**Folding wooden floor easel: product brief**

**Who and why**
- Home painters and students who clear the room after each session; shops that show a sign.
- Sold as a flat kit, built at home with simple hand tools. It can be taken apart and rebuilt for a move.

**What it holds**
- Stretched canvases 19 mm deep and 200 to 1,000 mm tall, held at the bottom and at the top edge; also drawing boards and signs.
- Lower edge set at any height from 350 to 750 mm above the floor, without tools. Once loosened, the support moves with under 20 N, gripped anywhere along it.
- Canvas leans back 15 to 25 degrees.
- Room for a few brushes and tubes within reach.

**Loads**
- 10 kg canvas, without slipping.
- 100 N from a hand on the front edge of the support.
- 60 N push or pull at the top of the tallest canvas: it may tip, but not break.
- Stays standing on a 5 degree side slope with a 3 kg canvas at the highest setting.

**Size and mass**
- In use: at most 650 mm wide and 850 mm deep on the floor.
- Folded: at most 1,650 mm long and 140 mm thick.
- At most 3.0 kg.
- No piece of the kit longer than 1,350 mm.

**Environment**
- Indoors, on hard, level floors; dry winter heating to damp summers.

**Making**
- 20,000 a year.
- The maker is a woodworking shop. It has no metalworking or moulding tools, so metal fittings must be standard bought items.

The designer's answer:

Heights below run up the leaning frame from its feet, unless they are given above the floor.

## What the brief asks of the structure

- Canvas and easel together weigh about 12.4 kg, or 122 N. When the easel is about to tip backwards, all of that stands on its rear support.
- 60 N at the top of a tall canvas bends whatever holds the canvas's top edge.
- A hand at one end of a wide support twists it about its fixing.
- Wood swells across the grain, so whatever slides needs play.

## Decisions

**1. Three feet.** Two splayed front legs and one hinged rear leg make the stand. A second pair of legs with its own rail would resist side tipping better. It would add about 0.6 kg, which uses up the 3.0 kg limit, and four feet rock on an uneven floor. The front feet are 560 mm apart over their outsides. The frame leans 22 degrees.

**2. Pine for the frame.** The frame, tray bar and clamp hold about 4.1 litres of wood. In pine at 0.5 kg/l that is 2.05 kg; in beech at 0.7 kg/l it is 2.9 kg. Shelf, saddle and fittings add 0.4 kg, so beech would miss the mass limit. Beech goes only into the dowels and the saddle that rubs on the mast.

**3. A mast that starts at the lower rail.** A 1,000 mm canvas on the bar puts the top clamp's bolt at 1,379 mm or higher, and the mast's tip is at 1,480 mm. A mast down to the floor would be that long, and the kit's limit is 1,350 mm. It therefore stands on the lower rail, at 300 mm, and is 1,180 mm long. The legs are 1,195 mm.

**4. Stepless height on the mast.** Pegs in the front legs would be simpler, but they only give steps. The legs also close in by about 96 mm over the tray's 455 mm of travel, so a tray on pegs would need loose ends. Instead, one M5 carriage bolt and wing nut clamp the tray through a slot in the mast. The bar is 500 mm long, which just covers both legs at the lowest setting.

**5. Enough grip in one bolt.** Pine under the bolt's 13 mm head yields at about 5 MPa. Its 109 mm² therefore keeps about 550 N of pull. With friction of 0.3 at the saddle and 0.2 at the washer, the tray holds 550 × 0.5 = 275 N. A 10 kg canvas pulls down the mast with 91 N.

**6. A long saddle to keep the tray level.** Its cheeks run 205 mm along the mast's edges with 0.6 mm of play, so the bar tilts by 0.17 degrees at most, or 0.7 mm at an end. With friction of 0.3, a 100 mm saddle would jam when lifted more than 100 / (2 × 0.3) = 167 mm from the middle. To stay free out to the bar's ends, it must be over 2 × 0.3 × 250 = 150 mm long. It reaches 50 mm below the bolt and 155 mm above. This costs travel, because it stops against the rails: the bolt rises to 960 − 155 = 805 mm, and the bar needs 788 mm to reach 750 mm above the floor.

**7. A top clamp with a real canvas gap.** The legs stand 5 mm in front of the mast, and a wide canvas that stands on the bar lies on the legs. The clamp's gap is therefore 5 + 19 + 0.5 = 24.5 mm. Its lip hangs 12 mm over the canvas's front. The clamp's slot starts at 1,014 mm, just above the upper rail's lap. With the tray at its highest, the bar's top is at 816 mm, so the opening closes to 198 mm and a 200 mm canvas can still be held.

**8. Mast and upper rail share a lap.** Both end flush in front. The mast keeps 13 of its 16 mm and the rail 10 of its 23 mm. With 60 N at the clamp's highest position, the mast is worst at the hinge bolt's hole: 60 N × 449 mm / 1,160 mm³ = 23 MPa. Clear pine breaks at around 80 MPa, but a knot here would take away much of that margin. The lap must be free of knots.

**9. A frame that comes apart.** Screws driven into end grain strip when a kit is rebuilt. Each rail end instead has an M6 bolt into a steel cross dowel, and two 8 mm wooden dowels that stop it from twisting. The mitred ends set the 6 degree splay.

**10. A tape to stop the rear leg.** A rigid folding stay would lock the leg open, but it adds pivots and has to fold into a gap of under 10 mm. A 1 mm tape fits there. It comes taut at 43 degrees of opening. With all 122 N on the rear foot it carries 122 × 358 / 641 = 68 N.

**11. Folding past the wing nut.** The leg folds to 6 mm behind the rails at the hinge. The tray's wing nut reaches 5.5 mm behind them, so it passes. The bolt's end reaches 9.5 mm, so the leg has a groove 12 mm wide and 4 mm deep for it. The leg also has a narrow side-to-side slot, left empty.

**12. A shelf low in the bar's front.** A 3 mm birch plywood board projects 51 mm. It is glued 11 mm deep into the bar, and six screws from below tie it and the thin lip under it to the bar.

## Making 20,000 a year

- **Legs, rails, mast, rear leg, bar:** pine strip planed on four sides with eased edges, sawn to length, routed where needed, and drilled. The mast's slots and the rear leg's groove get round ends from the cutter. The holes in the rails' ends are drilled in a jig, square to the mitre. A bought branding iron is to burn a warning into the rear leg's back; the model doesn't show it yet.
- **Saddle and clamp:** short blocks with routed steps. The clamp's grain runs down its lip, so that the lip doesn't split off.
- **Shelf:** a plain rectangle sawn from sheet, drilled, and painted except where it is glued.
- **Tape:** woven polyester cut by laser, which fuses edges and holes against fraying.
- **Bought:** 50 × 50 mm hinge, M4, M5 and M6 bolts, nuts, washers, cross dowels, wood screws and beech dowels.

## Assembly

1. At the factory: glue the dowels into rails and mast; screw the hinge to the rear leg; join bar, shelf, saddle and bolt.
2. Push the lower rail on the mast's dowels and lay the upper rail in its lap.
3. Drop in the cross dowels, push on the legs, and snug the frame bolts. Their 12 mm washers bear on soft pine, so they are not driven hard.
4. Fix the hinge to the upper rail with the M4 bolt and two screws.
5. Screw the tape to the lower rail and the rear leg.
6. Fit tray and clamp through their slots, with washers and wing nuts.

## Check against the brief

- **Canvas height, 200 to 1,000 mm:** partly missed. The opening above the bar runs from 198 to 1,061 mm, but not at every setting: a 200 mm canvas is held at the top only with its lower edge 764 mm or more above the floor. With the tray at its lowest, a canvas under about 650 mm stands unclamped; with its lower edge 750 mm above the floor, one over about 620 mm needs the clamp taken off. Question to the buyer: must the top edge be held at every setting? That would take an extending mast and a second clamp, long enough to reach down past the upper rail; the first one also fits the tray's slot.
- **Lower edge at 350 to 750 mm:** met; the canvas stands on the bar at 344 to 766 mm above the floor, or on the shelf at 313 to 735 mm.
- **Under 20 N, gripped anywhere:** not shown at the bar's ends, missed at the shelf's front corners. The loosened tray takes 4.3 N to move up the mast. At an end of the bar, friction at the cheeks eats 2 × 0.3 × 250 / 205 = 73% of the lift. The hand is also 13 mm in front of the mast, which tips the saddle back, and friction at its top and at the washer eats another (0.3 + 0.2) × 13 / 155 = 4%. That makes 4.3 / 0.23 = 19 N, too near the limit to rest on a guessed friction of 0.3. At the shelf's front edge the hand is 72 mm in front, and the 4% becomes 23%: at a corner the tray all but jams, while up to 180 mm from the middle 4.3 / (1 − 0.53 − 0.23) = 18 N is enough. The user must lift the shelf near the middle or at both ends. How to cut the friction in both places is to be worked out and tested; the model has nothing for it yet.
- **Lean:** met on the bar, 22 degrees, or up to 24 for a narrow canvas that fits between the legs, rises past the saddle and leans on the mast. Missed for a short canvas on the shelf: it tips back over the bar's top edge to the legs or the saddle, 16 mm behind, so a 200 mm one leans 28 degrees. The instructions keep short canvases to the bar, which reaches every height asked for.
- **Drawing boards and signs:** as for canvases, up to 24.5 − 5 = 19.5 mm thick under the clamp.
- **Brushes and tubes:** met by the shelf, 51 × 500 mm in front of the bar.
- **10 kg without slipping:** 275 N against 91 N by calculation; to be tested.
- **100 N on the front edge:** not shown; to be tested, above all at the shelf's corners, where less board shares the load. A point load there, spreading at 45 degrees, gives 6 × 100 / 3² = 67 MPa. That is about what thin birch plywood bears along its face grain, and far more than across it. The face grain must run from front to back, and a thicker board or more support at the corners is to be worked out.
- **60 N at the top:** 23 MPa in the mast; to be tested with ordinary strip.
- **5 degree side slope:** estimated to tip at about 8 degrees with a 1,000 mm canvas; to be tested.
- **Footprint:** met, 560 × 761 mm of the 650 × 850 mm allowed.
- **Folded:** met, 1,480 mm long and 122 mm thick over the shelf; the limits are 1,650 and 140 mm.
- **Mass:** met, 2.45 kg against 3.0 kg.
- **Longest piece:** met, 1,195 mm against 1,350 mm.
- **Dry winters, damp summers:** not shown. Flat-sawn pine swells by about 0.3% for each point of moisture, so the mast fills its 0.6 mm of play after 0.6 / (50 × 0.003) = 4 points. The moisture at making and the play in lap and saddle are to be worked out.
- **Hand tools, rebuildable:** met for the frame, with hex keys, screwdrivers and a 7 mm spanner; no frame bolt threads into wood. The hinge's and the tape's screws do, and how often they can be refitted is to be tested.

Two other weak spots remain. Nothing locks the rear leg, so after lifting the easel the user pulls it out again. Whether a warning is enough for that, or a catch must hold the leg out, is to be settled with the buyer before release. The warning planned for the leg tells the user to take the canvas off before lifting, and to pull the tape taut before putting it back. The small hinge is also weak sideways: its screws are estimated to yield at about 25 N at the rear foot, so the easel should be unloaded and lifted, not dragged. A wider hinge and leg top must bear the drag, up to 122 × 0.5 = 61 N at a friction of 0.5; their size is to be worked out and tested.

To the buyer: the model that follows still has the small hinge. It can't be released before the new hinge is in and tested, because a loaded easel could fall.

design.py (build123d, millimetres) builds the pieces and their assembly, and ends with product, the parts list, where each made piece names the folder of its shop programs. Its other words: bodies: what moves as one, the first standing still; joins: how the copies of a body hold; joints: a tree, each at 0 in the pose drawn; after: joints that move first; holds_by: the pair that keeps a setting, or hand, or load; lifted: off the floor for this move; stops: copies that meet at the end of a range; order: each copy with the way it comes from, and how far; show: about six seconds of the product at work; slings: cloth or cord fast to two bodies; carries: the load of its use; yearly: how many are made in a year; spec: the ratings, loads, sizes and flows of such a product.

FILE: design.py
"""Folding pine A-frame floor easel.

Pieces are drawn upright: x from the backs of the front legs toward the painter, y across, z up the mast.
"""
from math import acos, asin, atan2, ceil, cos, degrees, hypot, radians, sin, tan

from build123d import *


LEAN = 22  # frame from upright
SPLAY = 6  # each front leg
EDGE_R = 2  # eased edges of legs, rails and mast
END_R = 4  # feet and leg tops

# Front legs
LEG_L, LEG_D = 1195, 28
LEG_W = 20
FOOT_Y = 260  # centre line to a foot's inner face

# Rails, mitred between the legs: two dowels at each end, and a bolt into a cross dowel, make a knock-down frame
LOWER_Z, UPPER_Z = 275, 985  # frame bolts
RAIL_T, RAIL_H = 23, 50  # flush with the backs of the legs and the front of the mast
FRAME_BOLT_L, FRAME_HOLE, FRAME_HOLE_DEPTH = 60, 7, 42  # M6; depth from the shoulder
FRAME_WASHER_T = 1.6
BARREL_D, BARREL_L, BARREL_HOLE, BARREL_IN = 10, 12, 10.2, 30  # M6 cross dowel, its hole and its place from the shoulder
DOWEL_D, DOWEL_L, DOWEL_HOLE = 8, 30, 8.1
DOWEL_AT, DOWEL_OUT = 14, 11  # each side of a joint's middle; glued into the end grain, from which it stands out so far
END_GAP = 1  # a dowel's hole is so much deeper
SWELL = 0.6  # laps and the tray's saddle leave room for the strips to swell
RUN = 0.5  # play of what slides

# Mast; it stands on the lower rail, on two dowels
MAST_TOP, MAST_X, MAST_T = 1480, 7, 16
MAST_W = 50
LAP_X = 10  # where mast and upper rail meet; the mast keeps most of its thickness
SLOT_W, SLOT_OVER = 6.5, 5  # the lower slot runs on past the ends of the tray bolt's travel
MAST_BOLT_L, M4_HOLE, M4_SINK = 35, 4.5, 9  # ISO 10642 M4, through the lap and the hinge

# Rear leg
REAR_L, REAR_T = 968, 16
REAR_W = 50
KERF_AT, KERF_W = 275, 4  # sawn slot, left empty: middle from the hinge, width
KERF_CUTS = [(0, 184), (2, 128)]  # how far behind the leg's middle, and length at the edge: a shorter cut widens the slot
KERF_R, KERF_DEPTH = 62.5, 30  # the blade enters from both edges, and leaves ramps at the ends
RELIEF_W, RELIEF_DEPTH, RELIEF_OVER = 12, 4, 10  # a groove takes the end of the tray's bolt when the leg is folded

# Hinge 50 x 50, reverse assembled: one leaf points up the rail and one down the leg, so that all its screws can be reached
HINGE_Z = 972
HINGE_LEAF, KNUCKLE_D = 25, 6
HINGE_L, HINGE_T, HINGE_PIN, KNUCKLES = 50, 1.5, 3, 5
HINGE_HOLE_X, HINGE_HOLE_Y, HINGE_HOLE, HINGE_SINK = 19, 17, 4.4, 7  # three holes a leaf
HINGE_SCREW_D, HINGE_PILOT, RAIL_SCREW_L, LEG_SCREW_L = 4, 2.5, 20, 15  # countersunk wood screws

# Tray; its heights are measured from its bolt
TRAY_Z = 575
TRAY_L, TRAY_T, TRAY_H, TRAY_R, TRAY_ABOVE = 500, 16, 48, 1, 11
LIP_H, LIP_BACK = 5, 6  # lip under the shelf, cut back at the ends
LIP_END, LIP_R = 50, 7  # between the ends it has the bar's full depth
GROOVE_DEPTH = 11
SHELF_T, SHELF_W, SHELF_FIT = 3, 62, 0.3
SHELF_SCREWS, SHELF_PITCH, SHELF_SCREW_X = 6, 75, 11  # from below, through lip and shelf into the bar
SADDLE_L, SADDLE_BELOW, SADDLE_ABOVE, SADDLE_T, SADDLE_SCREW_Y = 100, 50, 155, 15, 38  # long, so that a lift at an end of the bar doesn't jam it
SCREW_D, SCREW_L, SCREW_PILOT, SCREW_HOLE = 3, 25, 2, 3.3  # countersunk wood screws for shelf and saddle
POCKET_D, POCKET_DEPTH = 14, 3.5  # sinks the bolt's head in the bar's front

# Top clamp; its heights are measured from its bolt
CLAMP_Z = 1325
CLAMP_LOW, CLAMP_HIGH = 1032, 1440  # travel; its slot starts just above the lap
CLAMP_W, CLAMP_ABOVE, CLAMP_BELOW = 30, 16, 18
CANVAS_T = 19
JAW_T, JAW_L = 8, 12
BEVEL_T, BEVEL_H = 3, 9
LUG_H, LUG_GAP = 6, 8  # two lugs run in the mast's slot

# Carriage bolts and wing nuts, M5; the nut draws the square neck into the wood
TRAY_BOLT_L, CLAMP_BOLT_L, M5_PITCH, M5_HOLE = 50, 60, 0.8, 5.5
NECK_W, NECK_L = 5, 3.5
TRAY_WASHER_T, CLAMP_WASHER_T = 1.5, 1.2

# White tape from the lower rail to the rear leg limits the spread
TAPE_W, TAPE_T, TAPE_R = 15, 1, 2
TAPE_TAB, TAPE_TAIL = 7.5, 15  # from a screw to the fold at its washer's rim, and to the end
TAPE_HOLE, TAPE_PILOT, TAPE_SCREW_L, TAPE_HEAD_H, TAPE_WASHER_T = 3.7, 2.3, 13, 2.9, 0.8

FORWARD, BACKWARD, FLIP = Rot(0, 90, 0), Rot(0, -90, 0), Rot(180, 0, 0)  # turn a fastener's head to the front, to the back or down
UP, DOWN = (Align.CENTER, Align.CENTER, Align.MIN), (Align.CENTER, Align.CENTER, Align.MAX)

# Worked out from the sizes above
BOLT_X = RAIL_T / 2
MAST_FRONT = MAST_X + MAST_T
MAST_FOOT = LOWER_Z + RAIL_H / 2
MAST_BOLT_Z = HINGE_Z + HINGE_HOLE_X
DOWEL_IN = DOWEL_L - DOWEL_OUT
FOOT_DOWELS = [Pos(MAST_X + MAST_T / 2, y, MAST_FOOT) * FLIP for y in (-DOWEL_AT, DOWEL_AT)]
TRAY_X = LEG_D  # the bar lies on both legs
TRAY_LOW, TRAY_HIGH = MAST_FOOT + SADDLE_BELOW, UPPER_Z - RAIL_H / 2 - SADDLE_ABOVE  # the saddle meets the rails
CLAMP_T = LEG_D - MAST_FRONT + CANVAS_T + RUN + JAW_T
TRAY_TIP, CLAMP_TIP = TRAY_X + TRAY_T - POCKET_DEPTH - TRAY_BOLT_L, MAST_FRONT + CLAMP_T - CLAMP_BOLT_L
SCREW_SEAT = HINGE_T + HINGE_SCREW_D - HINGE_SINK / 2
SADDLE_WEB = TRAY_X - MAST_FRONT
SADDLE_YS = (-SADDLE_SCREW_Y, SADDLE_SCREW_Y)
SHELF_YS = [(i - (SHELF_SCREWS - 1) / 2) * SHELF_PITCH for i in range(SHELF_SCREWS)]
SHELF_X = TRAY_T - GROOVE_DEPTH
GROOVE_Z = TRAY_ABOVE - TRAY_H + LIP_H
GROOVE_TOP = GROOVE_Z + SHELF_T + SHELF_FIT
SHELF_SEATS = [Pos(SHELF_SCREW_X, y, TRAY_ABOVE - TRAY_H) * FLIP for y in SHELF_YS]
MAST_SLOTS = [(TRAY_LOW - SLOT_OVER, TRAY_HIGH + SLOT_OVER), (CLAMP_LOW - CLAMP_BELOW, CLAMP_HIGH + CLAMP_ABOVE)]  # the clamp's lugs end there
HINGE_YS = (-HINGE_HOLE_Y, 0, HINGE_HOLE_Y)  # on the rail, the mast bolt takes the middle hole
KERF_Y = REAR_W / 2 + KERF_R - KERF_DEPTH  # the blade's axis
KERF_CHORD = 2 * (KERF_R**2 - (KERF_R - KERF_DEPTH) ** 2) ** 0.5
RELIEF_Z, RELIEF_L = (TRAY_LOW + TRAY_HIGH) / 2 - HINGE_Z, TRAY_HIGH - TRAY_LOW + 2 * RELIEF_OVER
TAPE_AT = HINGE_Z - LOWER_Z  # the tape's two screws face each other when the leg is folded

# The frame stands on the rounded heels of its feet, and the rear leg swings out until it meets the floor
HEEL = (sin(radians(LEAN)), cos(radians(LEAN)) * cos(radians(SPLAY)))
FRAME = Pos(0, 0, END_R * (hypot(*HEEL) - sum(HEEL))) * Rot(0, -LEAN, 0)
PIN = FRAME * Pos(-KNUCKLE_D / 2, 0, HINGE_Z)
TOE = (KNUCKLE_D / 2 + END_R, REAR_L - END_R)
REAR_TILT = degrees(acos((PIN.position.Z - END_R) / hypot(*TOE)) - atan2(*TOE))
OPEN = LEAN + REAR_TILT
REAR = PIN * Rot(0, OPEN, 0) * Pos(-KNUCKLE_D / 2, 0, 0)
FOLDED = degrees(asin((2 * (TAPE_T + TAPE_WASHER_T + TAPE_HEAD_H) - KNUCKLE_D) / TAPE_AT))  # head on head

TAPE_FRONT = (FRAME * Pos(-TAPE_T / 2, 0, LOWER_Z + TAPE_TAB)).position
TAPE_REAR = (REAR * Pos(TAPE_T / 2, 0, TAPE_TAB - TAPE_AT)).position
TAPE_SPAN = (TAPE_FRONT - TAPE_REAR).length
TAPE_SLOPE = degrees(asin((TAPE_FRONT.Z - TAPE_REAR.Z) / TAPE_SPAN))
TAPE_FOLDS = (90 - REAR_TILT - TAPE_SLOPE, 90 - LEAN + TAPE_SLOPE)  # rear, front


def shoulder_y(z):
    """Centre line to a front leg's inner face at height z."""
    return FOOT_Y - z * tan(radians(SPLAY))


def shoulder(z, side):
    """A rail's shoulder in the rail's coordinates: on the frame bolt's axis, with z pointing outward."""
    return Pos(BOLT_X, side * shoulder_y(z), 0) * Rot(-side * (90 - SPLAY), 0, 0)


def drill(d, depth, point=0.18):
    """A blind hole with the drill's point, into the work from the current locations."""
    Cylinder(d / 2, depth, align=DOWN, mode=Mode.SUBTRACT)
    with Locations((0, 0, -depth)):
        Cone(0, d / 2, point * d, align=DOWN, mode=Mode.SUBTRACT)


def rail_dowels(z):
    return [shoulder(z, side) * Pos(0, y, 0) for side in (-1, 1) for y in (-DOWEL_AT, DOWEL_AT)]


def rail_holes(z):
    """Place, diameter and depth of the holes at a rail's ends: for cross dowels, bolts and dowels."""
    ends = [shoulder(z, side) for side in (-1, 1)]
    return [*((end * Pos(-RAIL_T / 2, 0, -BARREL_IN) * BACKWARD, BARREL_HOLE, (RAIL_T + BARREL_L) / 2) for end in ends),
            *((end, FRAME_HOLE, FRAME_HOLE_DEPTH) for end in ends),
            *((place, DOWEL_HOLE, DOWEL_IN + END_GAP) for place in rail_dowels(z))]


# Holes that are drilled in a jig
UPPER_HOLES = [*rail_holes(UPPER_Z), (Pos(0, 0, MAST_BOLT_Z - UPPER_Z) * BACKWARD, M4_HOLE, LAP_X + 1),
               *((Pos(0, y, MAST_BOLT_Z - UPPER_Z) * BACKWARD, HINGE_PILOT, LAP_X + 1) for y in HINGE_YS[::2])]
LOWER_HOLES = [*rail_holes(LOWER_Z), (BACKWARD, TAPE_PILOT, TAPE_SCREW_L - 1),
               *((Pos(0, 0, -LOWER_Z) * place * FLIP, DOWEL_HOLE, DOWEL_OUT + END_GAP) for place in FOOT_DOWELS)]
MAST_HOLES = [(place, DOWEL_HOLE, DOWEL_IN + END_GAP) for place in FOOT_DOWELS]
BAR_HOLES = [*((Pos(SHELF_SCREW_X, y, GROOVE_TOP) * FLIP, SCREW_PILOT, SCREW_L - LIP_H - SHELF_T + 1) for y in SHELF_YS),
             *((Pos(0, y, 0) * BACKWARD, SCREW_PILOT, SCREW_L - SADDLE_T + 1) for y in SADDLE_YS)]


def jig_drill(holes):
    for place, d, depth in holes:
        with Locations(place):
            drill(d, depth, point=0.3)


def make_front_leg(side):
    with BuildPart() as leg:
        with BuildSketch(), Locations((LEG_D / 2, side * LEG_W / 2)):
            RectangleRounded(LEG_D, LEG_W, EDGE_R)
        extrude(amount=LEG_L)
        with BuildSketch(Plane.XZ), Locations((LEG_D / 2, LEG_L / 2)):
            RectangleRounded(LEG_D, LEG_L, END_R)
        extrude(amount=LEG_W, both=True, mode=Mode.INTERSECT)
        joints = [(BOLT_X, z / cos(radians(SPLAY))) for z in (LOWER_Z, UPPER_Z)]
        with Locations([Pos(x, 0, z + offset) * Rot(side * 90, 0, 0) for x, z in joints for offset in (-DOWEL_AT, DOWEL_AT)]):
            drill(DOWEL_HOLE, DOWEL_OUT + END_GAP)
        with Locations(Plane.XZ), Locations(joints):
            Hole(FRAME_HOLE / 2)
    return leg.part


def make_left_leg():
    return make_front_leg(-1)


def make_right_leg():
    return make_front_leg(1)


def rail_blank(z):
    """A rail about its bolt line, mitred to the splay."""
    with BuildPart() as rail:
        with BuildSketch(Plane.XZ), Locations((BOLT_X, 0)):
            RectangleRounded(RAIL_T, RAIL_H, EDGE_R)
        extrude(amount=FOOT_Y, both=True)
        for side in (-1, 1):
            split(bisect_by=Plane(shoulder(z, side)), keep=Keep.BOTTOM)
    return rail.part


def make_upper_rail():
    with BuildPart() as rail:
        add(rail_blank(UPPER_Z))
        with BuildSketch(Plane.YZ.offset(LAP_X)):  # half-lap for the mast
            Rectangle(MAST_W + SWELL, 2 * RAIL_H)
        extrude(amount=RAIL_T, mode=Mode.SUBTRACT)
        jig_drill(UPPER_HOLES)
    return rail.part


def make_lower_rail():
    with BuildPart() as rail:
        add(rail_blank(LOWER_Z))
        jig_drill(LOWER_HOLES)
    return rail.part


def make_mast():
    with BuildPart() as mast:
        with BuildSketch(Plane.YZ.offset(MAST_X)):
            with Locations((0, MAST_FOOT)):
                Rectangle(MAST_W, MAST_TOP - MAST_W / 2 - MAST_FOOT, align=(Align.CENTER, Align.MIN))
            with Locations((0, MAST_TOP - MAST_W / 2)):
                Circle(MAST_W / 2)
        extrude(amount=MAST_T)
        fillet([e for e in mast.edges() if e.center().Z > MAST_FOOT + 1 and e.length > MAST_T + 1], EDGE_R)
        with BuildSketch(Plane.YZ.offset(LAP_X)), Locations((0, UPPER_Z)):  # half-lap for the upper rail
            Rectangle(2 * MAST_W, RAIL_H + SWELL)
        extrude(amount=-MAST_T, mode=Mode.SUBTRACT)
        with BuildSketch(Plane.YZ.offset(MAST_X)):
            for low, high in MAST_SLOTS:
                with Locations((0, (low + high) / 2)):
                    SlotOverall(high - low, SLOT_W, rotation=90)
        extrude(amount=MAST_T, mode=Mode.SUBTRACT)
        with Locations(Pos(MAST_FRONT, 0, MAST_BOLT_Z) * FORWARD):
            CounterSinkHole(M4_HOLE / 2, M4_SINK / 2, counter_sink_angle=90)
        with Locations([Pos(0, y, MAST_BOLT_Z) * BACKWARD for y in HINGE_YS[::2]]):  # the hinge screws bridge the lap
            drill(HINGE_PILOT, RAIL_SCREW_L - SCREW_SEAT)
        jig_drill(MAST_HOLES)
    return mast.part


def make_rear_leg():
    """Hangs from the origin, with its front face on x = 0."""
    with BuildPart() as leg:
        with BuildSketch(), Locations((-REAR_T / 2, 0)):
            RectangleRounded(REAR_T, REAR_W, EDGE_R)
        extrude(amount=-REAR_L)
        with BuildSketch(Plane.XZ) as side:
            Rectangle(REAR_T, REAR_L, align=Align.MAX)
            fillet(side.vertices().group_by(Axis.Y)[0], END_R)
        extrude(amount=REAR_W, both=True, mode=Mode.INTERSECT)
        for behind, length in KERF_CUTS:
            with BuildSketch(Plane.YZ.offset(-REAR_T / 2 - behind)), Locations((-KERF_Y, -KERF_AT), (KERF_Y, -KERF_AT)):
                SlotCenterToCenter(length - KERF_CHORD, 2 * KERF_R, rotation=90)
            extrude(amount=KERF_W / 2, both=True, mode=Mode.SUBTRACT)
        with BuildSketch(Plane.YZ), Locations((0, RELIEF_Z)):
            SlotOverall(RELIEF_L, RELIEF_W, rotation=90)
        extrude(amount=-RELIEF_DEPTH, mode=Mode.SUBTRACT)
        with Locations([Pos(0, y, -HINGE_HOLE_X) * FORWARD for y in HINGE_YS]):
            drill(HINGE_PILOT, LEG_SCREW_L - SCREW_SEAT)
        with Locations(Pos(0, 0, -TAPE_AT) * FORWARD):
            drill(TAPE_PILOT, TAPE_SCREW_L - 1)
    return leg.part


def make_tray_bar():
    """About its bolt, with its back on x = 0."""
    with BuildPart() as bar:
        with BuildSketch(Plane.XZ):
            with Locations((0, TRAY_ABOVE)):
                RectangleRounded(TRAY_T, TRAY_H, TRAY_R, align=(Align.MIN, Align.MAX))
            with Locations((TRAY_T, GROOVE_Z)):
                Rectangle(GROOVE_DEPTH, SHELF_T + SHELF_FIT, align=(Align.MAX, Align.MIN), mode=Mode.SUBTRACT)
        extrude(amount=TRAY_L / 2, both=True)
        with BuildSketch(Plane.YZ.offset(TRAY_T)), Locations([(y, GROOVE_TOP - LIP_R) for y in (-TRAY_L / 2, TRAY_L / 2)]):
            SlotOverall(2 * LIP_END, 2 * LIP_R)
        extrude(amount=-LIP_BACK, mode=Mode.SUBTRACT)
        with Locations(Pos(TRAY_T, 0, 0) * FORWARD):
            CounterBoreHole(M5_HOLE / 2, POCKET_D / 2, POCKET_DEPTH)
        jig_drill(BAR_HOLES)
        with Locations(SHELF_SEATS):
            CounterSinkHole(SCREW_HOLE / 2, SCREW_D, LIP_H + 1, counter_sink_angle=90)
    return bar.part


def make_tray_saddle():
    """Beech: straddles the mast and keeps the tray level. About the bolt, with its front on x = 0."""
    with BuildPart() as saddle:
        with BuildSketch(Plane.XY.offset(-SADDLE_BELOW)):
            Rectangle(SADDLE_T, SADDLE_L, align=(Align.MAX, Align.CENTER))
            with Locations((-SADDLE_WEB, 0)):
                Rectangle(SADDLE_T, MAST_W + SWELL, align=(Align.MAX, Align.CENTER), mode=Mode.SUBTRACT)
        extrude(amount=SADDLE_BELOW + SADDLE_ABOVE)
        with Locations(Plane.YZ):
            Hole(M5_HOLE / 2)
        with Locations([Pos(-SADDLE_T, y, 0) * BACKWARD for y in SADDLE_YS]):
            CounterSinkHole(SCREW_HOLE / 2, SCREW_D, counter_sink_angle=90)
    return saddle.part


def make_shelf():
    with BuildPart() as shelf:
        Box(SHELF_W, TRAY_L, SHELF_T, align=(Align.MIN, Align.CENTER, Align.MIN))
        with Locations([(SHELF_SCREW_X - SHELF_X, y) for y in SHELF_YS]):
            Hole(SCREW_HOLE / 2)
    return shelf.part


def make_top_clamp():
    """About its bolt, with its back on x = 0."""
    with BuildPart() as clamp:
        with BuildSketch(Plane.XZ):
            Polygon((0, CLAMP_ABOVE), (0, -CLAMP_BELOW), (CLAMP_T - JAW_T, -CLAMP_BELOW), (CLAMP_T - JAW_T, -CLAMP_BELOW - JAW_L),
                    (CLAMP_T, -CLAMP_BELOW - JAW_L), (CLAMP_T, CLAMP_ABOVE - BEVEL_H), (CLAMP_T - BEVEL_T, CLAMP_ABOVE), align=None)
        extrude(amount=CLAMP_W / 2, both=True)
        with BuildSketch(Plane.YZ):
            with Locations((0, (CLAMP_ABOVE - CLAMP_BELOW) / 2)):
                SlotOverall(CLAMP_ABOVE + CLAMP_BELOW, SLOT_W - RUN, rotation=90)
            Rectangle(CLAMP_W, LUG_GAP, mode=Mode.SUBTRACT)
        extrude(amount=-LUG_H)
        with Locations(Plane.YZ):
            Hole(M5_HOLE / 2)
    return clamp.part


def make_spread_tape():
    """Taut along x from the rear fold, with both ends turned down."""
    rear, front = Rot(0, -TAPE_FOLDS[0], 0), Pos(TAPE_SPAN, 0, 0) * Rot(0, TAPE_FOLDS[1], 0)
    with BuildPart() as tape:
        with BuildSketch(Plane.XZ):
            with BuildLine():
                FilletPolyline(Vector(-TAPE_TAB - TAPE_TAIL, 0).rotate(Axis.Z, TAPE_FOLDS[0]), (0, 0), (TAPE_SPAN, 0),
                               Vector(TAPE_TAB + TAPE_TAIL, 0).rotate(Axis.Z, -TAPE_FOLDS[1]) + (TAPE_SPAN, 0), radius=TAPE_R + TAPE_T / 2)
            trace(line_width=TAPE_T)
        extrude(amount=TAPE_W / 2, both=True)
        with Locations(rear * Pos(-TAPE_TAB, 0, 0), front * Pos(TAPE_TAB, 0, 0)):
            Cylinder(TAPE_HOLE / 2, 2 * TAPE_T, mode=Mode.SUBTRACT)
    return tape.part


# Bought parts

def make_washer(bore, outside, t):
    with BuildPart() as washer:
        Cylinder(outside / 2, t, align=UP)
        Hole(bore / 2)
    return washer.part


def make_frame_bolt():  # ISO 7380 M6
    with BuildPart() as bolt:
        with BuildSketch(Plane.XZ):
            with BuildLine():
                Polyline((2.4, 3.3), (0, 3.3), (0, -FRAME_BOLT_L), (2.4, -FRAME_BOLT_L), (3, 0.6 - FRAME_BOLT_L), (3, 0), (5.25, 0), (5.25, 0.5))
                RadiusArc((5.25, 0.5), (2.4, 3.3), -5.6)
            make_face()
        revolve()
        with BuildSketch(Plane.XY.offset(3.3)):
            RegularPolygon(2, 6, major_radius=False)
        extrude(amount=-2.1, mode=Mode.SUBTRACT)
    return bolt.part


def make_cross_dowel():  # M6; the thread runs along x
    with BuildPart() as barrel:
        Cylinder(BARREL_D / 2, BARREL_L, align=DOWN)
        chamfer(barrel.edges().filter_by(GeomType.CIRCLE), 0.5)
        with Locations(Pos(0, 0, -BARREL_L / 2) * FORWARD):
            Hole(3)
        Box(2 * BARREL_D, 1.5, 3, mode=Mode.SUBTRACT)
    return barrel.part

def make_dowel():  # from the joint's face; its flutes are left off
    with BuildPart() as dowel:
        with Locations((0, 0, DOWEL_OUT)):
            Cylinder(DOWEL_D / 2, DOWEL_L, align=DOWN)
        chamfer(dowel.edges().filter_by(GeomType.CIRCLE), 1)
    return dowel.part


def make_mast_bolt():  # ISO 10642 M4
    with BuildPart() as bolt:
        Cone(2, M4_SINK / 2, M4_SINK / 2 - 2, align=DOWN)
        Cylinder(2, MAST_BOLT_L, align=DOWN)
        chamfer(bolt.edges().sort_by(Axis.Z)[0], 0.4)
        with BuildSketch():
            RegularPolygon(1.25, 6, major_radius=False)
        extrude(amount=-1.5, mode=Mode.SUBTRACT)
    return bolt.part


def make_mast_nut():  # M4; its flange spans the countersink in the hinge
    with BuildPart() as nut:
        with BuildSketch():
            RegularPolygon(3.5, 6, major_radius=False)
        extrude(amount=4.6)
        Cylinder(5, 1, align=UP)
        Hole(2)
    return nut.part


def make_carriage_bolt(length):  # DIN 603 M5, threaded up to the neck
    with BuildPart() as bolt:
        with BuildSketch(Plane.XZ):
            with BuildLine():
                Polyline((0, 3), (0, -length), (2, -length), (2.5, 0.5 - length), (2.5, 0), (6.5, 0))
                TangentArc((0, 3), (6.5, 0), tangent=(1, 0))
            make_face()
        revolve()
        with BuildSketch():
            Rectangle(NECK_W, NECK_W)
            Circle(M5_HOLE / 2 + 0.03, mode=Mode.INTERSECT)  # the neck's corners are left off where they are buried in the wood
        extrude(amount=-NECK_L)
    return bolt.part

def make_wing_nut():  # M5, American form, wings along y
    with BuildPart() as nut:
        with BuildSketch(Plane.YZ) as wing:
            Polygon((2.8, 0.6), (6.6, 1), (11, 6.6), (11, 11), (7.5, 11), (3.8, 3.6), (2.8, 3.6), align=None)
            fillet([v for v in wing.vertices() if v.Y > 4], 1.3)
            mirror(about=Plane.YZ)
        extrude(amount=1.05, both=True)
        Cone(4.5, 3.75, 3.8, align=UP)
        Hole(2.5)
    return nut.part


def cross_recess(d, z):
    with Locations((0, 0, z)):
        for turn in (0, 90):
            Box(d, d / 4, d / 2.5, rotation=(0, 0, turn), align=DOWN, mode=Mode.SUBTRACT)


def make_wood_screw(d, length):  # the head is 2 d across
    with BuildPart() as screw:
        with BuildSketch(Plane.XZ):
            Polygon((0, 0), (0, -length), (0.1, -length), (d / 2, 1.2 * d - length), (d / 2, -d / 2), (d, 0), align=None)
        revolve()
        cross_recess(d, 0)
    return screw.part


def make_tape_screw():  # pan head, 3.5
    with BuildPart() as screw:
        with BuildSketch(Plane.XZ) as half:
            Polygon((0, TAPE_HEAD_H), (0, -TAPE_SCREW_L), (0.35, -TAPE_SCREW_L), (1.75, 2.8 - TAPE_SCREW_L), (1.75, 0), (3.3, 0), (3.3, TAPE_HEAD_H), align=None)
            fillet(half.vertices().group_by(Axis.Y)[-1].sort_by(Axis.X)[-1], 1.2)
        revolve()
        cross_recess(3.5, TAPE_HEAD_H)
    return screw.part


def make_hinge_leaf(fixed):
    """Along x from the pin. The fixed leaf has the outer knuckles and the pin."""
    pitch, r = HINGE_L / KNUCKLES, KNUCKLE_D / 2
    with BuildPart() as leaf:
        with Locations(((HINGE_LEAF + r + 0.2) / 2, 0, -r)):
            Box(HINGE_LEAF - r - 0.2, HINGE_L, HINGE_T, align=UP)
        wide = pitch if fixed else pitch - 0.15
        with GridLocations(0, 2 * pitch, 1, KNUCKLES // 2 + fixed):
            Cylinder(r, wide, rotation=(90, 0, 0))
            with Locations(((r + 0.2) / 2, 0, -r)):
                Box(r + 0.2, wide, HINGE_T, align=UP)
        with Locations(Plane.XZ):
            if fixed:
                Cylinder(HINGE_PIN / 2, HINGE_L)
            else:
                Hole(HINGE_PIN / 2 + 0.03)
        with Locations([(HINGE_HOLE_X, y, HINGE_T - r) for y in HINGE_YS]):
            CounterSinkHole(HINGE_HOLE / 2, HINGE_SINK / 2, counter_sink_angle=90)
    return leaf.part


# Places
TRAY = FRAME * Pos(TRAY_X, 0, TRAY_Z)
CLAMP = FRAME * Pos(MAST_FRONT, 0, CLAMP_Z)
JOINTS = [FRAME * Pos(0, 0, z) * shoulder(z, side) for side in (-1, 1) for z in (LOWER_Z, UPPER_Z)]
DOWELS = [*(FRAME * place for place in FOOT_DOWELS), *(FRAME * Pos(0, 0, z) * place for z in (LOWER_Z, UPPER_Z) for place in rail_dowels(z))]
TRAY_NUT = FRAME * Pos(MAST_X - TRAY_WASHER_T, 0, TRAY_Z) * BACKWARD
CLAMP_NUT = FRAME * Pos(MAST_X - CLAMP_WASHER_T, 0, CLAMP_Z) * BACKWARD
TAPE_ENDS = [FRAME * Pos(-TAPE_T, 0, LOWER_Z) * BACKWARD, REAR * Pos(TAPE_T, 0, -TAPE_AT) * FORWARD]

if __name__ == "__main__":
    frame_bolt, frame_washer, cross_dowel, dowel = make_frame_bolt(), make_washer(6.4, 12, FRAME_WASHER_T), make_cross_dowel(), make_dowel()
    rail_screw, leg_screw = (make_wood_screw(HINGE_SCREW_D, length) for length in (RAIL_SCREW_L, LEG_SCREW_L))
    tray_screw, tape_screw, tape_washer = make_wood_screw(SCREW_D, SCREW_L), make_tape_screw(), make_washer(3.7, 11, TAPE_WASHER_T)
    wing_nut = make_wing_nut()
    assembly = Compound(children=[
        FRAME * make_mast(),  # Mast-1
        FRAME * Pos(0, 0, UPPER_Z) * make_upper_rail(),  # Upper rail-1
        FRAME * Pos(0, 0, LOWER_Z) * make_lower_rail(),  # Lower rail-1
        FRAME * Pos(0, -FOOT_Y, 0) * Rot(-SPLAY, 0, 0) * make_left_leg(),  # Left leg-1
        FRAME * Pos(0, FOOT_Y, 0) * Rot(SPLAY, 0, 0) * make_right_leg(),  # Right leg-1
        *[place * dowel for place in DOWELS],  # Dowel
        *[joint * Pos(-BARREL_L / 2, 0, -BARREL_IN) * BACKWARD * cross_dowel for joint in JOINTS],  # Cross dowel
        *[joint * Pos(0, 0, LEG_W) * frame_washer for joint in JOINTS],  # Frame washer
        *[joint * Pos(0, 0, LEG_W + FRAME_WASHER_T) * frame_bolt for joint in JOINTS],  # Frame bolt
        FRAME * Pos(MAST_FRONT, 0, MAST_BOLT_Z) * FORWARD * make_mast_bolt(),  # Mast bolt-1
        FRAME * Pos(-HINGE_T, 0, MAST_BOLT_Z) * BACKWARD * make_mast_nut(),  # Mast nut-1
        REAR * make_rear_leg(),  # Rear leg-1
        PIN * BACKWARD * make_hinge_leaf(fixed=True),  # Hinge fixed leaf-1
        PIN * Rot(0, OPEN, 0) * FORWARD * make_hinge_leaf(fixed=False),  # Hinge moving leaf-1
        *[FRAME * Pos(-SCREW_SEAT, y, MAST_BOLT_Z) * BACKWARD * rail_screw for y in HINGE_YS[::2]],  # Rail screw
        *[REAR * Pos(SCREW_SEAT, y, -HINGE_HOLE_X) * FORWARD * leg_screw for y in HINGE_YS],  # Leg screw
        Pos(TAPE_REAR) * Rot(0, -TAPE_SLOPE, 0) * make_spread_tape(),  # Spread tape-1
        *[end * tape_washer for end in TAPE_ENDS],  # Tape washer
        *[end * Pos(0, 0, TAPE_WASHER_T) * tape_screw for end in TAPE_ENDS],  # Tape screw
        TRAY * make_tray_bar(),  # Tray bar-1
        TRAY * make_tray_saddle(),  # Tray saddle-1
        *[TRAY * Pos(-SADDLE_T, y, 0) * BACKWARD * tray_screw for y in SADDLE_YS],  # Saddle screw
        TRAY * Pos(SHELF_X, 0, GROOVE_Z + SHELF_FIT / 2) * make_shelf(),  # Shelf-1
        *[TRAY * seat * tray_screw for seat in SHELF_SEATS],  # Shelf screw
        TRAY * Pos(TRAY_T - POCKET_DEPTH, 0, 0) * FORWARD * make_carriage_bolt(TRAY_BOLT_L),  # Tray bolt-1
        CLAMP * make_top_clamp(),  # Top clamp-1
        CLAMP * Pos(CLAMP_T, 0, 0) * FORWARD * make_carriage_bolt(CLAMP_BOLT_L),  # Clamp bolt-1
        TRAY_NUT * Pos(0, 0, -TRAY_WASHER_T) * make_washer(5.3, 25, TRAY_WASHER_T),  # Tray washer-1
        CLAMP_NUT * Pos(0, 0, -CLAMP_WASHER_T) * make_washer(5.3, 20, CLAMP_WASHER_T),  # Clamp washer-1
        *[seat * wing_nut for seat in (TRAY_NUT, CLAMP_NUT)],  # Wing nut
    ])


def way(place, *local):
    """A direction of a placed piece, in the product's frame."""
    return list((place * Pos(*local)).position - place.position)


def put(names, direction, travel):
    return {"put": names.split(", "), "from": direction, "travel": travel}


def copies(name, *numbers):
    return ", ".join(f"{name}-{n}" for n in numbers)


def pine(folder):
    return {"folder": folder, "material": "pine", "finish": "pine"}


def carriage_bolt(length, finish, grams):
    return {"bought": f"carriage bolt M5 x {length}, DIN 603, fully threaded, class 4.6", "material": "zinc steel", "finish": finish, "grams": grams,
            "threads": [{"male": True, "d": 5, "pitch": M5_PITCH, "from": [0, 0, -length], "to": [0, 0, -NECK_L]}]}


def wing_nut_joint(slider, seat, thread):
    """One turn frees the slider; the nut can be run right off the thread that stands out."""
    return {"name": f"{slider} nut", "type": "screw", "on": slider, "moves": f"{slider} nut", "at": seat.position, "axis": BACK,
            "pitch": M5_PITCH, "range": [0, 360 * ceil(thread / M5_PITCH)], "comes_out": True}


FRONT, BACK, ALONG, BELOW = way(FRAME, 1, 0, 0), way(FRAME, -1, 0, 0), way(FRAME, 0, 0, 1), way(FRAME, 0, 0, -1)
LEFT, RIGHT, REAR_FRONT = way(JOINTS[0], 0, 0, 1), way(JOINTS[2], 0, 0, 1), way(REAR, 1, 0, 0)
HINGE = {"bought": "square hinge 50 x 50 x 1.5, reverse assembled, fixed pin, 3 screws a leaf, steel, black zinc", "material": "zinc steel", "finish": "blackened steel"}
TRAY_SCREW = {"bought": f"WOOD {SCREW_D}x{SCREW_L}"}
SHELF_SCREW_COPIES = copies("Shelf screw", *range(1, SHELF_SCREWS + 1))

product = {
    "name": "Folding pine A-frame floor easel",
    "yearly": 20000,
    "pieces": {
        "Mast": pine("mast"),
        "Upper rail": pine("upper_rail"),
        "Lower rail": pine("lower_rail"),
        "Left leg": pine("left_leg"),
        "Right leg": pine("right_leg"),
        "Rear leg": pine("rear_leg"),
        "Tray bar": pine("tray_bar"),
        "Tray saddle": {"folder": "tray_saddle", "material": "beech", "finish": "beech"},
        "Top clamp": pine("top_clamp"),
        "Shelf": {"folder": "shelf", "material": "plywood", "finish": "white paint"},
        "Spread tape": {"folder": "spread_tape", "material": "fabric", "finish": "white fabric"},  # woven polyester, cut hot, so that its edges and holes are fused
        "Dowel": {"bought": "beech furniture dowel, 8 across and 30 long, fluted", "material": "beech", "finish": "beech", "grams": 1},
        "Frame bolt": {"bought": f"ISO7380 M6x{FRAME_BOLT_L}", "finish": "blackened steel"},
        "Frame washer": {"bought": "ISO7089 M6"},
        "Cross dowel": {"bought": "cross dowel barrel nut M6, 10 x 12, slotted, steel", "material": "mild steel S235", "finish": "zinc steel", "grams": 5.6,
                        "threads": [{"male": False, "d": 6, "pitch": 1, "from": [-BARREL_D / 2, 0, -BARREL_L / 2], "to": [BARREL_D / 2, 0, -BARREL_L / 2]}]},
        "Mast bolt": {"bought": f"ISO10642 M4x{MAST_BOLT_L}", "finish": "zinc steel"},
        "Mast nut": {"bought": "hexagon flange nut M4, flange 10, steel, black zinc", "material": "zinc steel", "finish": "blackened steel", "grams": 1.5,
                     "threads": [{"male": False, "d": 4, "pitch": 0.7, "from": [0, 0, 0], "to": [0, 0, 4.6]}]},
        "Hinge fixed leaf": {**HINGE, "grams": 20},
        "Hinge moving leaf": {**HINGE, "grams": 15},
        "Rail screw": {"bought": f"WOOD {HINGE_SCREW_D}x{RAIL_SCREW_L}"},
        "Leg screw": {"bought": f"WOOD {HINGE_SCREW_D}x{LEG_SCREW_L}"},
        "Saddle screw": TRAY_SCREW,
        "Shelf screw": TRAY_SCREW,
        "Tape screw": {"bought": f"TAPPING 3.5x{TAPE_SCREW_L}"},
        "Tape washer": {"bought": "large or penny washer ISO7093 M3.5, 11 x 0.8, zinc steel", "material": "mild steel", "finish": "zinc steel", "grams": 0.5},
        "Tray bolt": carriage_bolt(TRAY_BOLT_L, "zinc steel", 8.5),
        "Clamp bolt": carriage_bolt(CLAMP_BOLT_L, "blackened steel", 10),
        "Tray washer": {"bought": "large or penny washer M5, 25 x 1.5, zinc steel", "material": "mild steel", "finish": "zinc steel", "grams": 5.5},
        "Clamp washer": {"bought": "large or penny washer M5, 20 x 1.2, zinc steel", "material": "mild steel", "finish": "zinc steel", "grams": 2.8},
        "Wing nut": {"bought": "low wing nut M5, American form, 22 across and 11 high, steel", "material": "mild steel", "finish": "zinc steel", "grams": 2.5,
                     "threads": [{"male": False, "d": 5, "pitch": M5_PITCH, "from": [0, 0, 0], "to": [0, 0, 3.8]}]},
    },
    "bodies": {
        "frame": ["Mast-1"],
        "rear leg": ["Rear leg-1", "Hinge moving leaf-1", "Leg screw-1", "Leg screw-2", "Leg screw-3", "Tape washer-2", "Tape screw-2"],
        "tray": ["Tray bar-1", "Tray saddle-1", "Saddle screw-1", "Saddle screw-2", "Shelf-1", *SHELF_SCREW_COPIES.split(", "), "Tray bolt-1", "Tray washer-1"],
        "clamp": ["Top clamp-1", "Clamp bolt-1", "Clamp washer-1"],
        "tray nut": ["Wing nut-1"],
        "clamp nut": ["Wing nut-2"],
    },
    "joins": [
        ["Shelf-1", "Tray bar-1", "glue"],
        ["Tray saddle-1", "Tray bar-1", "glue"],
        ["Tray bolt-1", "Tray bar-1", "press"],  # the corners of a square neck bite 0.8 into the wall of the plain hole
        ["Clamp bolt-1", "Top clamp-1", "press"],
        *[[f"Dowel-{n}", piece, "glue"] for n, piece in enumerate(2 * ["Mast-1"] + 4 * ["Lower rail-1"] + 4 * ["Upper rail-1"], 1)],
    ],
    "joints": [
        {"name": "fold", "type": "hinge", "on": "frame", "moves": "rear leg", "at": PIN.position, "axis": [0, -1, 0], "range": [0, OPEN - FOLDED], "lifted": True},
        {"name": "tray", "type": "slide", "on": "frame", "moves": "tray", "at": TRAY.position, "axis": ALONG,
         "range": [TRAY_LOW - TRAY_Z, TRAY_HIGH - TRAY_Z], "after": {"tray nut": 360}, "holds_by": ["Tray saddle-1", "Mast-1"]},
        {"name": "clamp", "type": "slide", "on": "frame", "moves": "clamp", "at": CLAMP.position, "axis": ALONG,
         "range": [CLAMP_LOW - CLAMP_Z, CLAMP_HIGH - CLAMP_Z], "after": {"clamp nut": 360}, "holds_by": ["Top clamp-1", "Mast-1"]},
        wing_nut_joint("tray", TRAY_NUT, MAST_X - TRAY_WASHER_T - TRAY_TIP),
        wing_nut_joint("clamp", CLAMP_NUT, MAST_X - CLAMP_WASHER_T - CLAMP_TIP),
    ],
    "stops": [
        {"joint": "fold", "at": OPEN - FOLDED, "between": ["Tape screw-2", "Tape screw-1"]},
        {"joint": "tray", "at": TRAY_LOW - TRAY_Z, "between": ["Tray saddle-1", "Lower rail-1"]},
        {"joint": "tray", "at": TRAY_HIGH - TRAY_Z, "between": ["Tray saddle-1", "Upper rail-1"]},
        *[{"joint": "clamp", "at": z - CLAMP_Z, "between": ["Top clamp-1", "Mast-1"]} for z in (CLAMP_LOW, CLAMP_HIGH)],
    ],
    "slings": [["Spread tape-1", "frame", "rear leg"]],  # taut as drawn: it ends the rear leg's swing
    "order": [
        put("Mast-1", FRONT, 30), put(copies("Dowel", 1, 2), BELOW, 25),
        put("Lower rail-1", BELOW, 20), put("Upper rail-1", BACK, 30),
        put(copies("Dowel", 3, 4, 7, 8), LEFT, 25), put(copies("Dowel", 5, 6, 9, 10), RIGHT, 25),
        put(copies("Cross dowel", 1, 2, 3, 4), BACK, 25),
        put("Left leg-1", LEFT, 30), put("Frame washer-1, Frame washer-2", LEFT, 10), put("Frame bolt-1, Frame bolt-2", LEFT, 70),
        put("Right leg-1", RIGHT, 30), put("Frame washer-3, Frame washer-4", RIGHT, 10), put("Frame bolt-3, Frame bolt-4", RIGHT, 70),
        {"group": "prop", "steps": [put("Rear leg-1", BACK, 20), put("Hinge moving leaf-1, Hinge fixed leaf-1", REAR_FRONT, 20),
                                    put(copies("Leg screw", 1, 2, 3), REAR_FRONT, 20)]},
        put("@prop", BACK, 30), put("Mast bolt-1", FRONT, 40), put("Mast nut-1", BACK, 20), put("Rail screw-1, Rail screw-2", BACK, 25),
        put("Spread tape-1", [0, 0, -1], 40),
        put("Tape washer-1", BACK, 10), put("Tape screw-1", BACK, 20),
        put("Tape washer-2", REAR_FRONT, 10), put("Tape screw-2", REAR_FRONT, 20),
        {"group": "tray", "steps": [put("Tray bar-1", FRONT, 20), put("Shelf-1", FRONT, 20), put(SHELF_SCREW_COPIES, BELOW, 30),
                                    put("Tray saddle-1", BACK, 20), put("Saddle screw-1, Saddle screw-2", BACK, 30), put("Tray bolt-1", FRONT, 55)]},
        put("@tray", FRONT, 50),
        {"group": "clamp", "steps": [put("Top clamp-1", BACK, 20), put("Clamp bolt-1", FRONT, 65)]},
        put("@clamp", FRONT, 40),
        put("Tray washer-1, Clamp washer-1", BACK, 25),
        put("Wing nut-1, Wing nut-2", BACK, 25),
    ],
    "show": [
        {"move": {"tray nut": 360, "clamp nut": 360}, "seconds": 0.6},
        {"move": {"tray": -210, "clamp": 110}, "seconds": 1},
        {"move": {"tray": 150, "clamp": -150}, "seconds": 1.3},
        {"move": {"tray": 0, "clamp": 0}, "seconds": 0.7},
        {"move": {"tray nut": 0, "clamp nut": 0}, "seconds": 0.6},
        {"move": {"fold": OPEN - FOLDED}, "seconds": 1.1},
        {"move": {"fold": 0}, "seconds": 1.1},
    ],
    "carries": [{"on": ["Tray bar-1"], "newtons": 100}, {"on": ["Shelf-1"], "newtons": 100}],  # a 10 kg canvas, on the one or the other
    "spec": {"size": [760, 560, 1380], "grams": 2450, "loads": [
        {"on": "Mast-1", "newtons": 60, "way": BACK, "at": (FRAME * Pos(MAST_FRONT, 0, CLAMP_HIGH)).position},  # the canvas leaning, and a push that tips the easel
        {"on": "Shelf-1", "newtons": 100, "way": [0, 0, -1], "at": (TRAY * Pos(SHELF_W, 0, GROOVE_Z + SHELF_T)).position},  # a hand leaning near its edge
    ]},
}
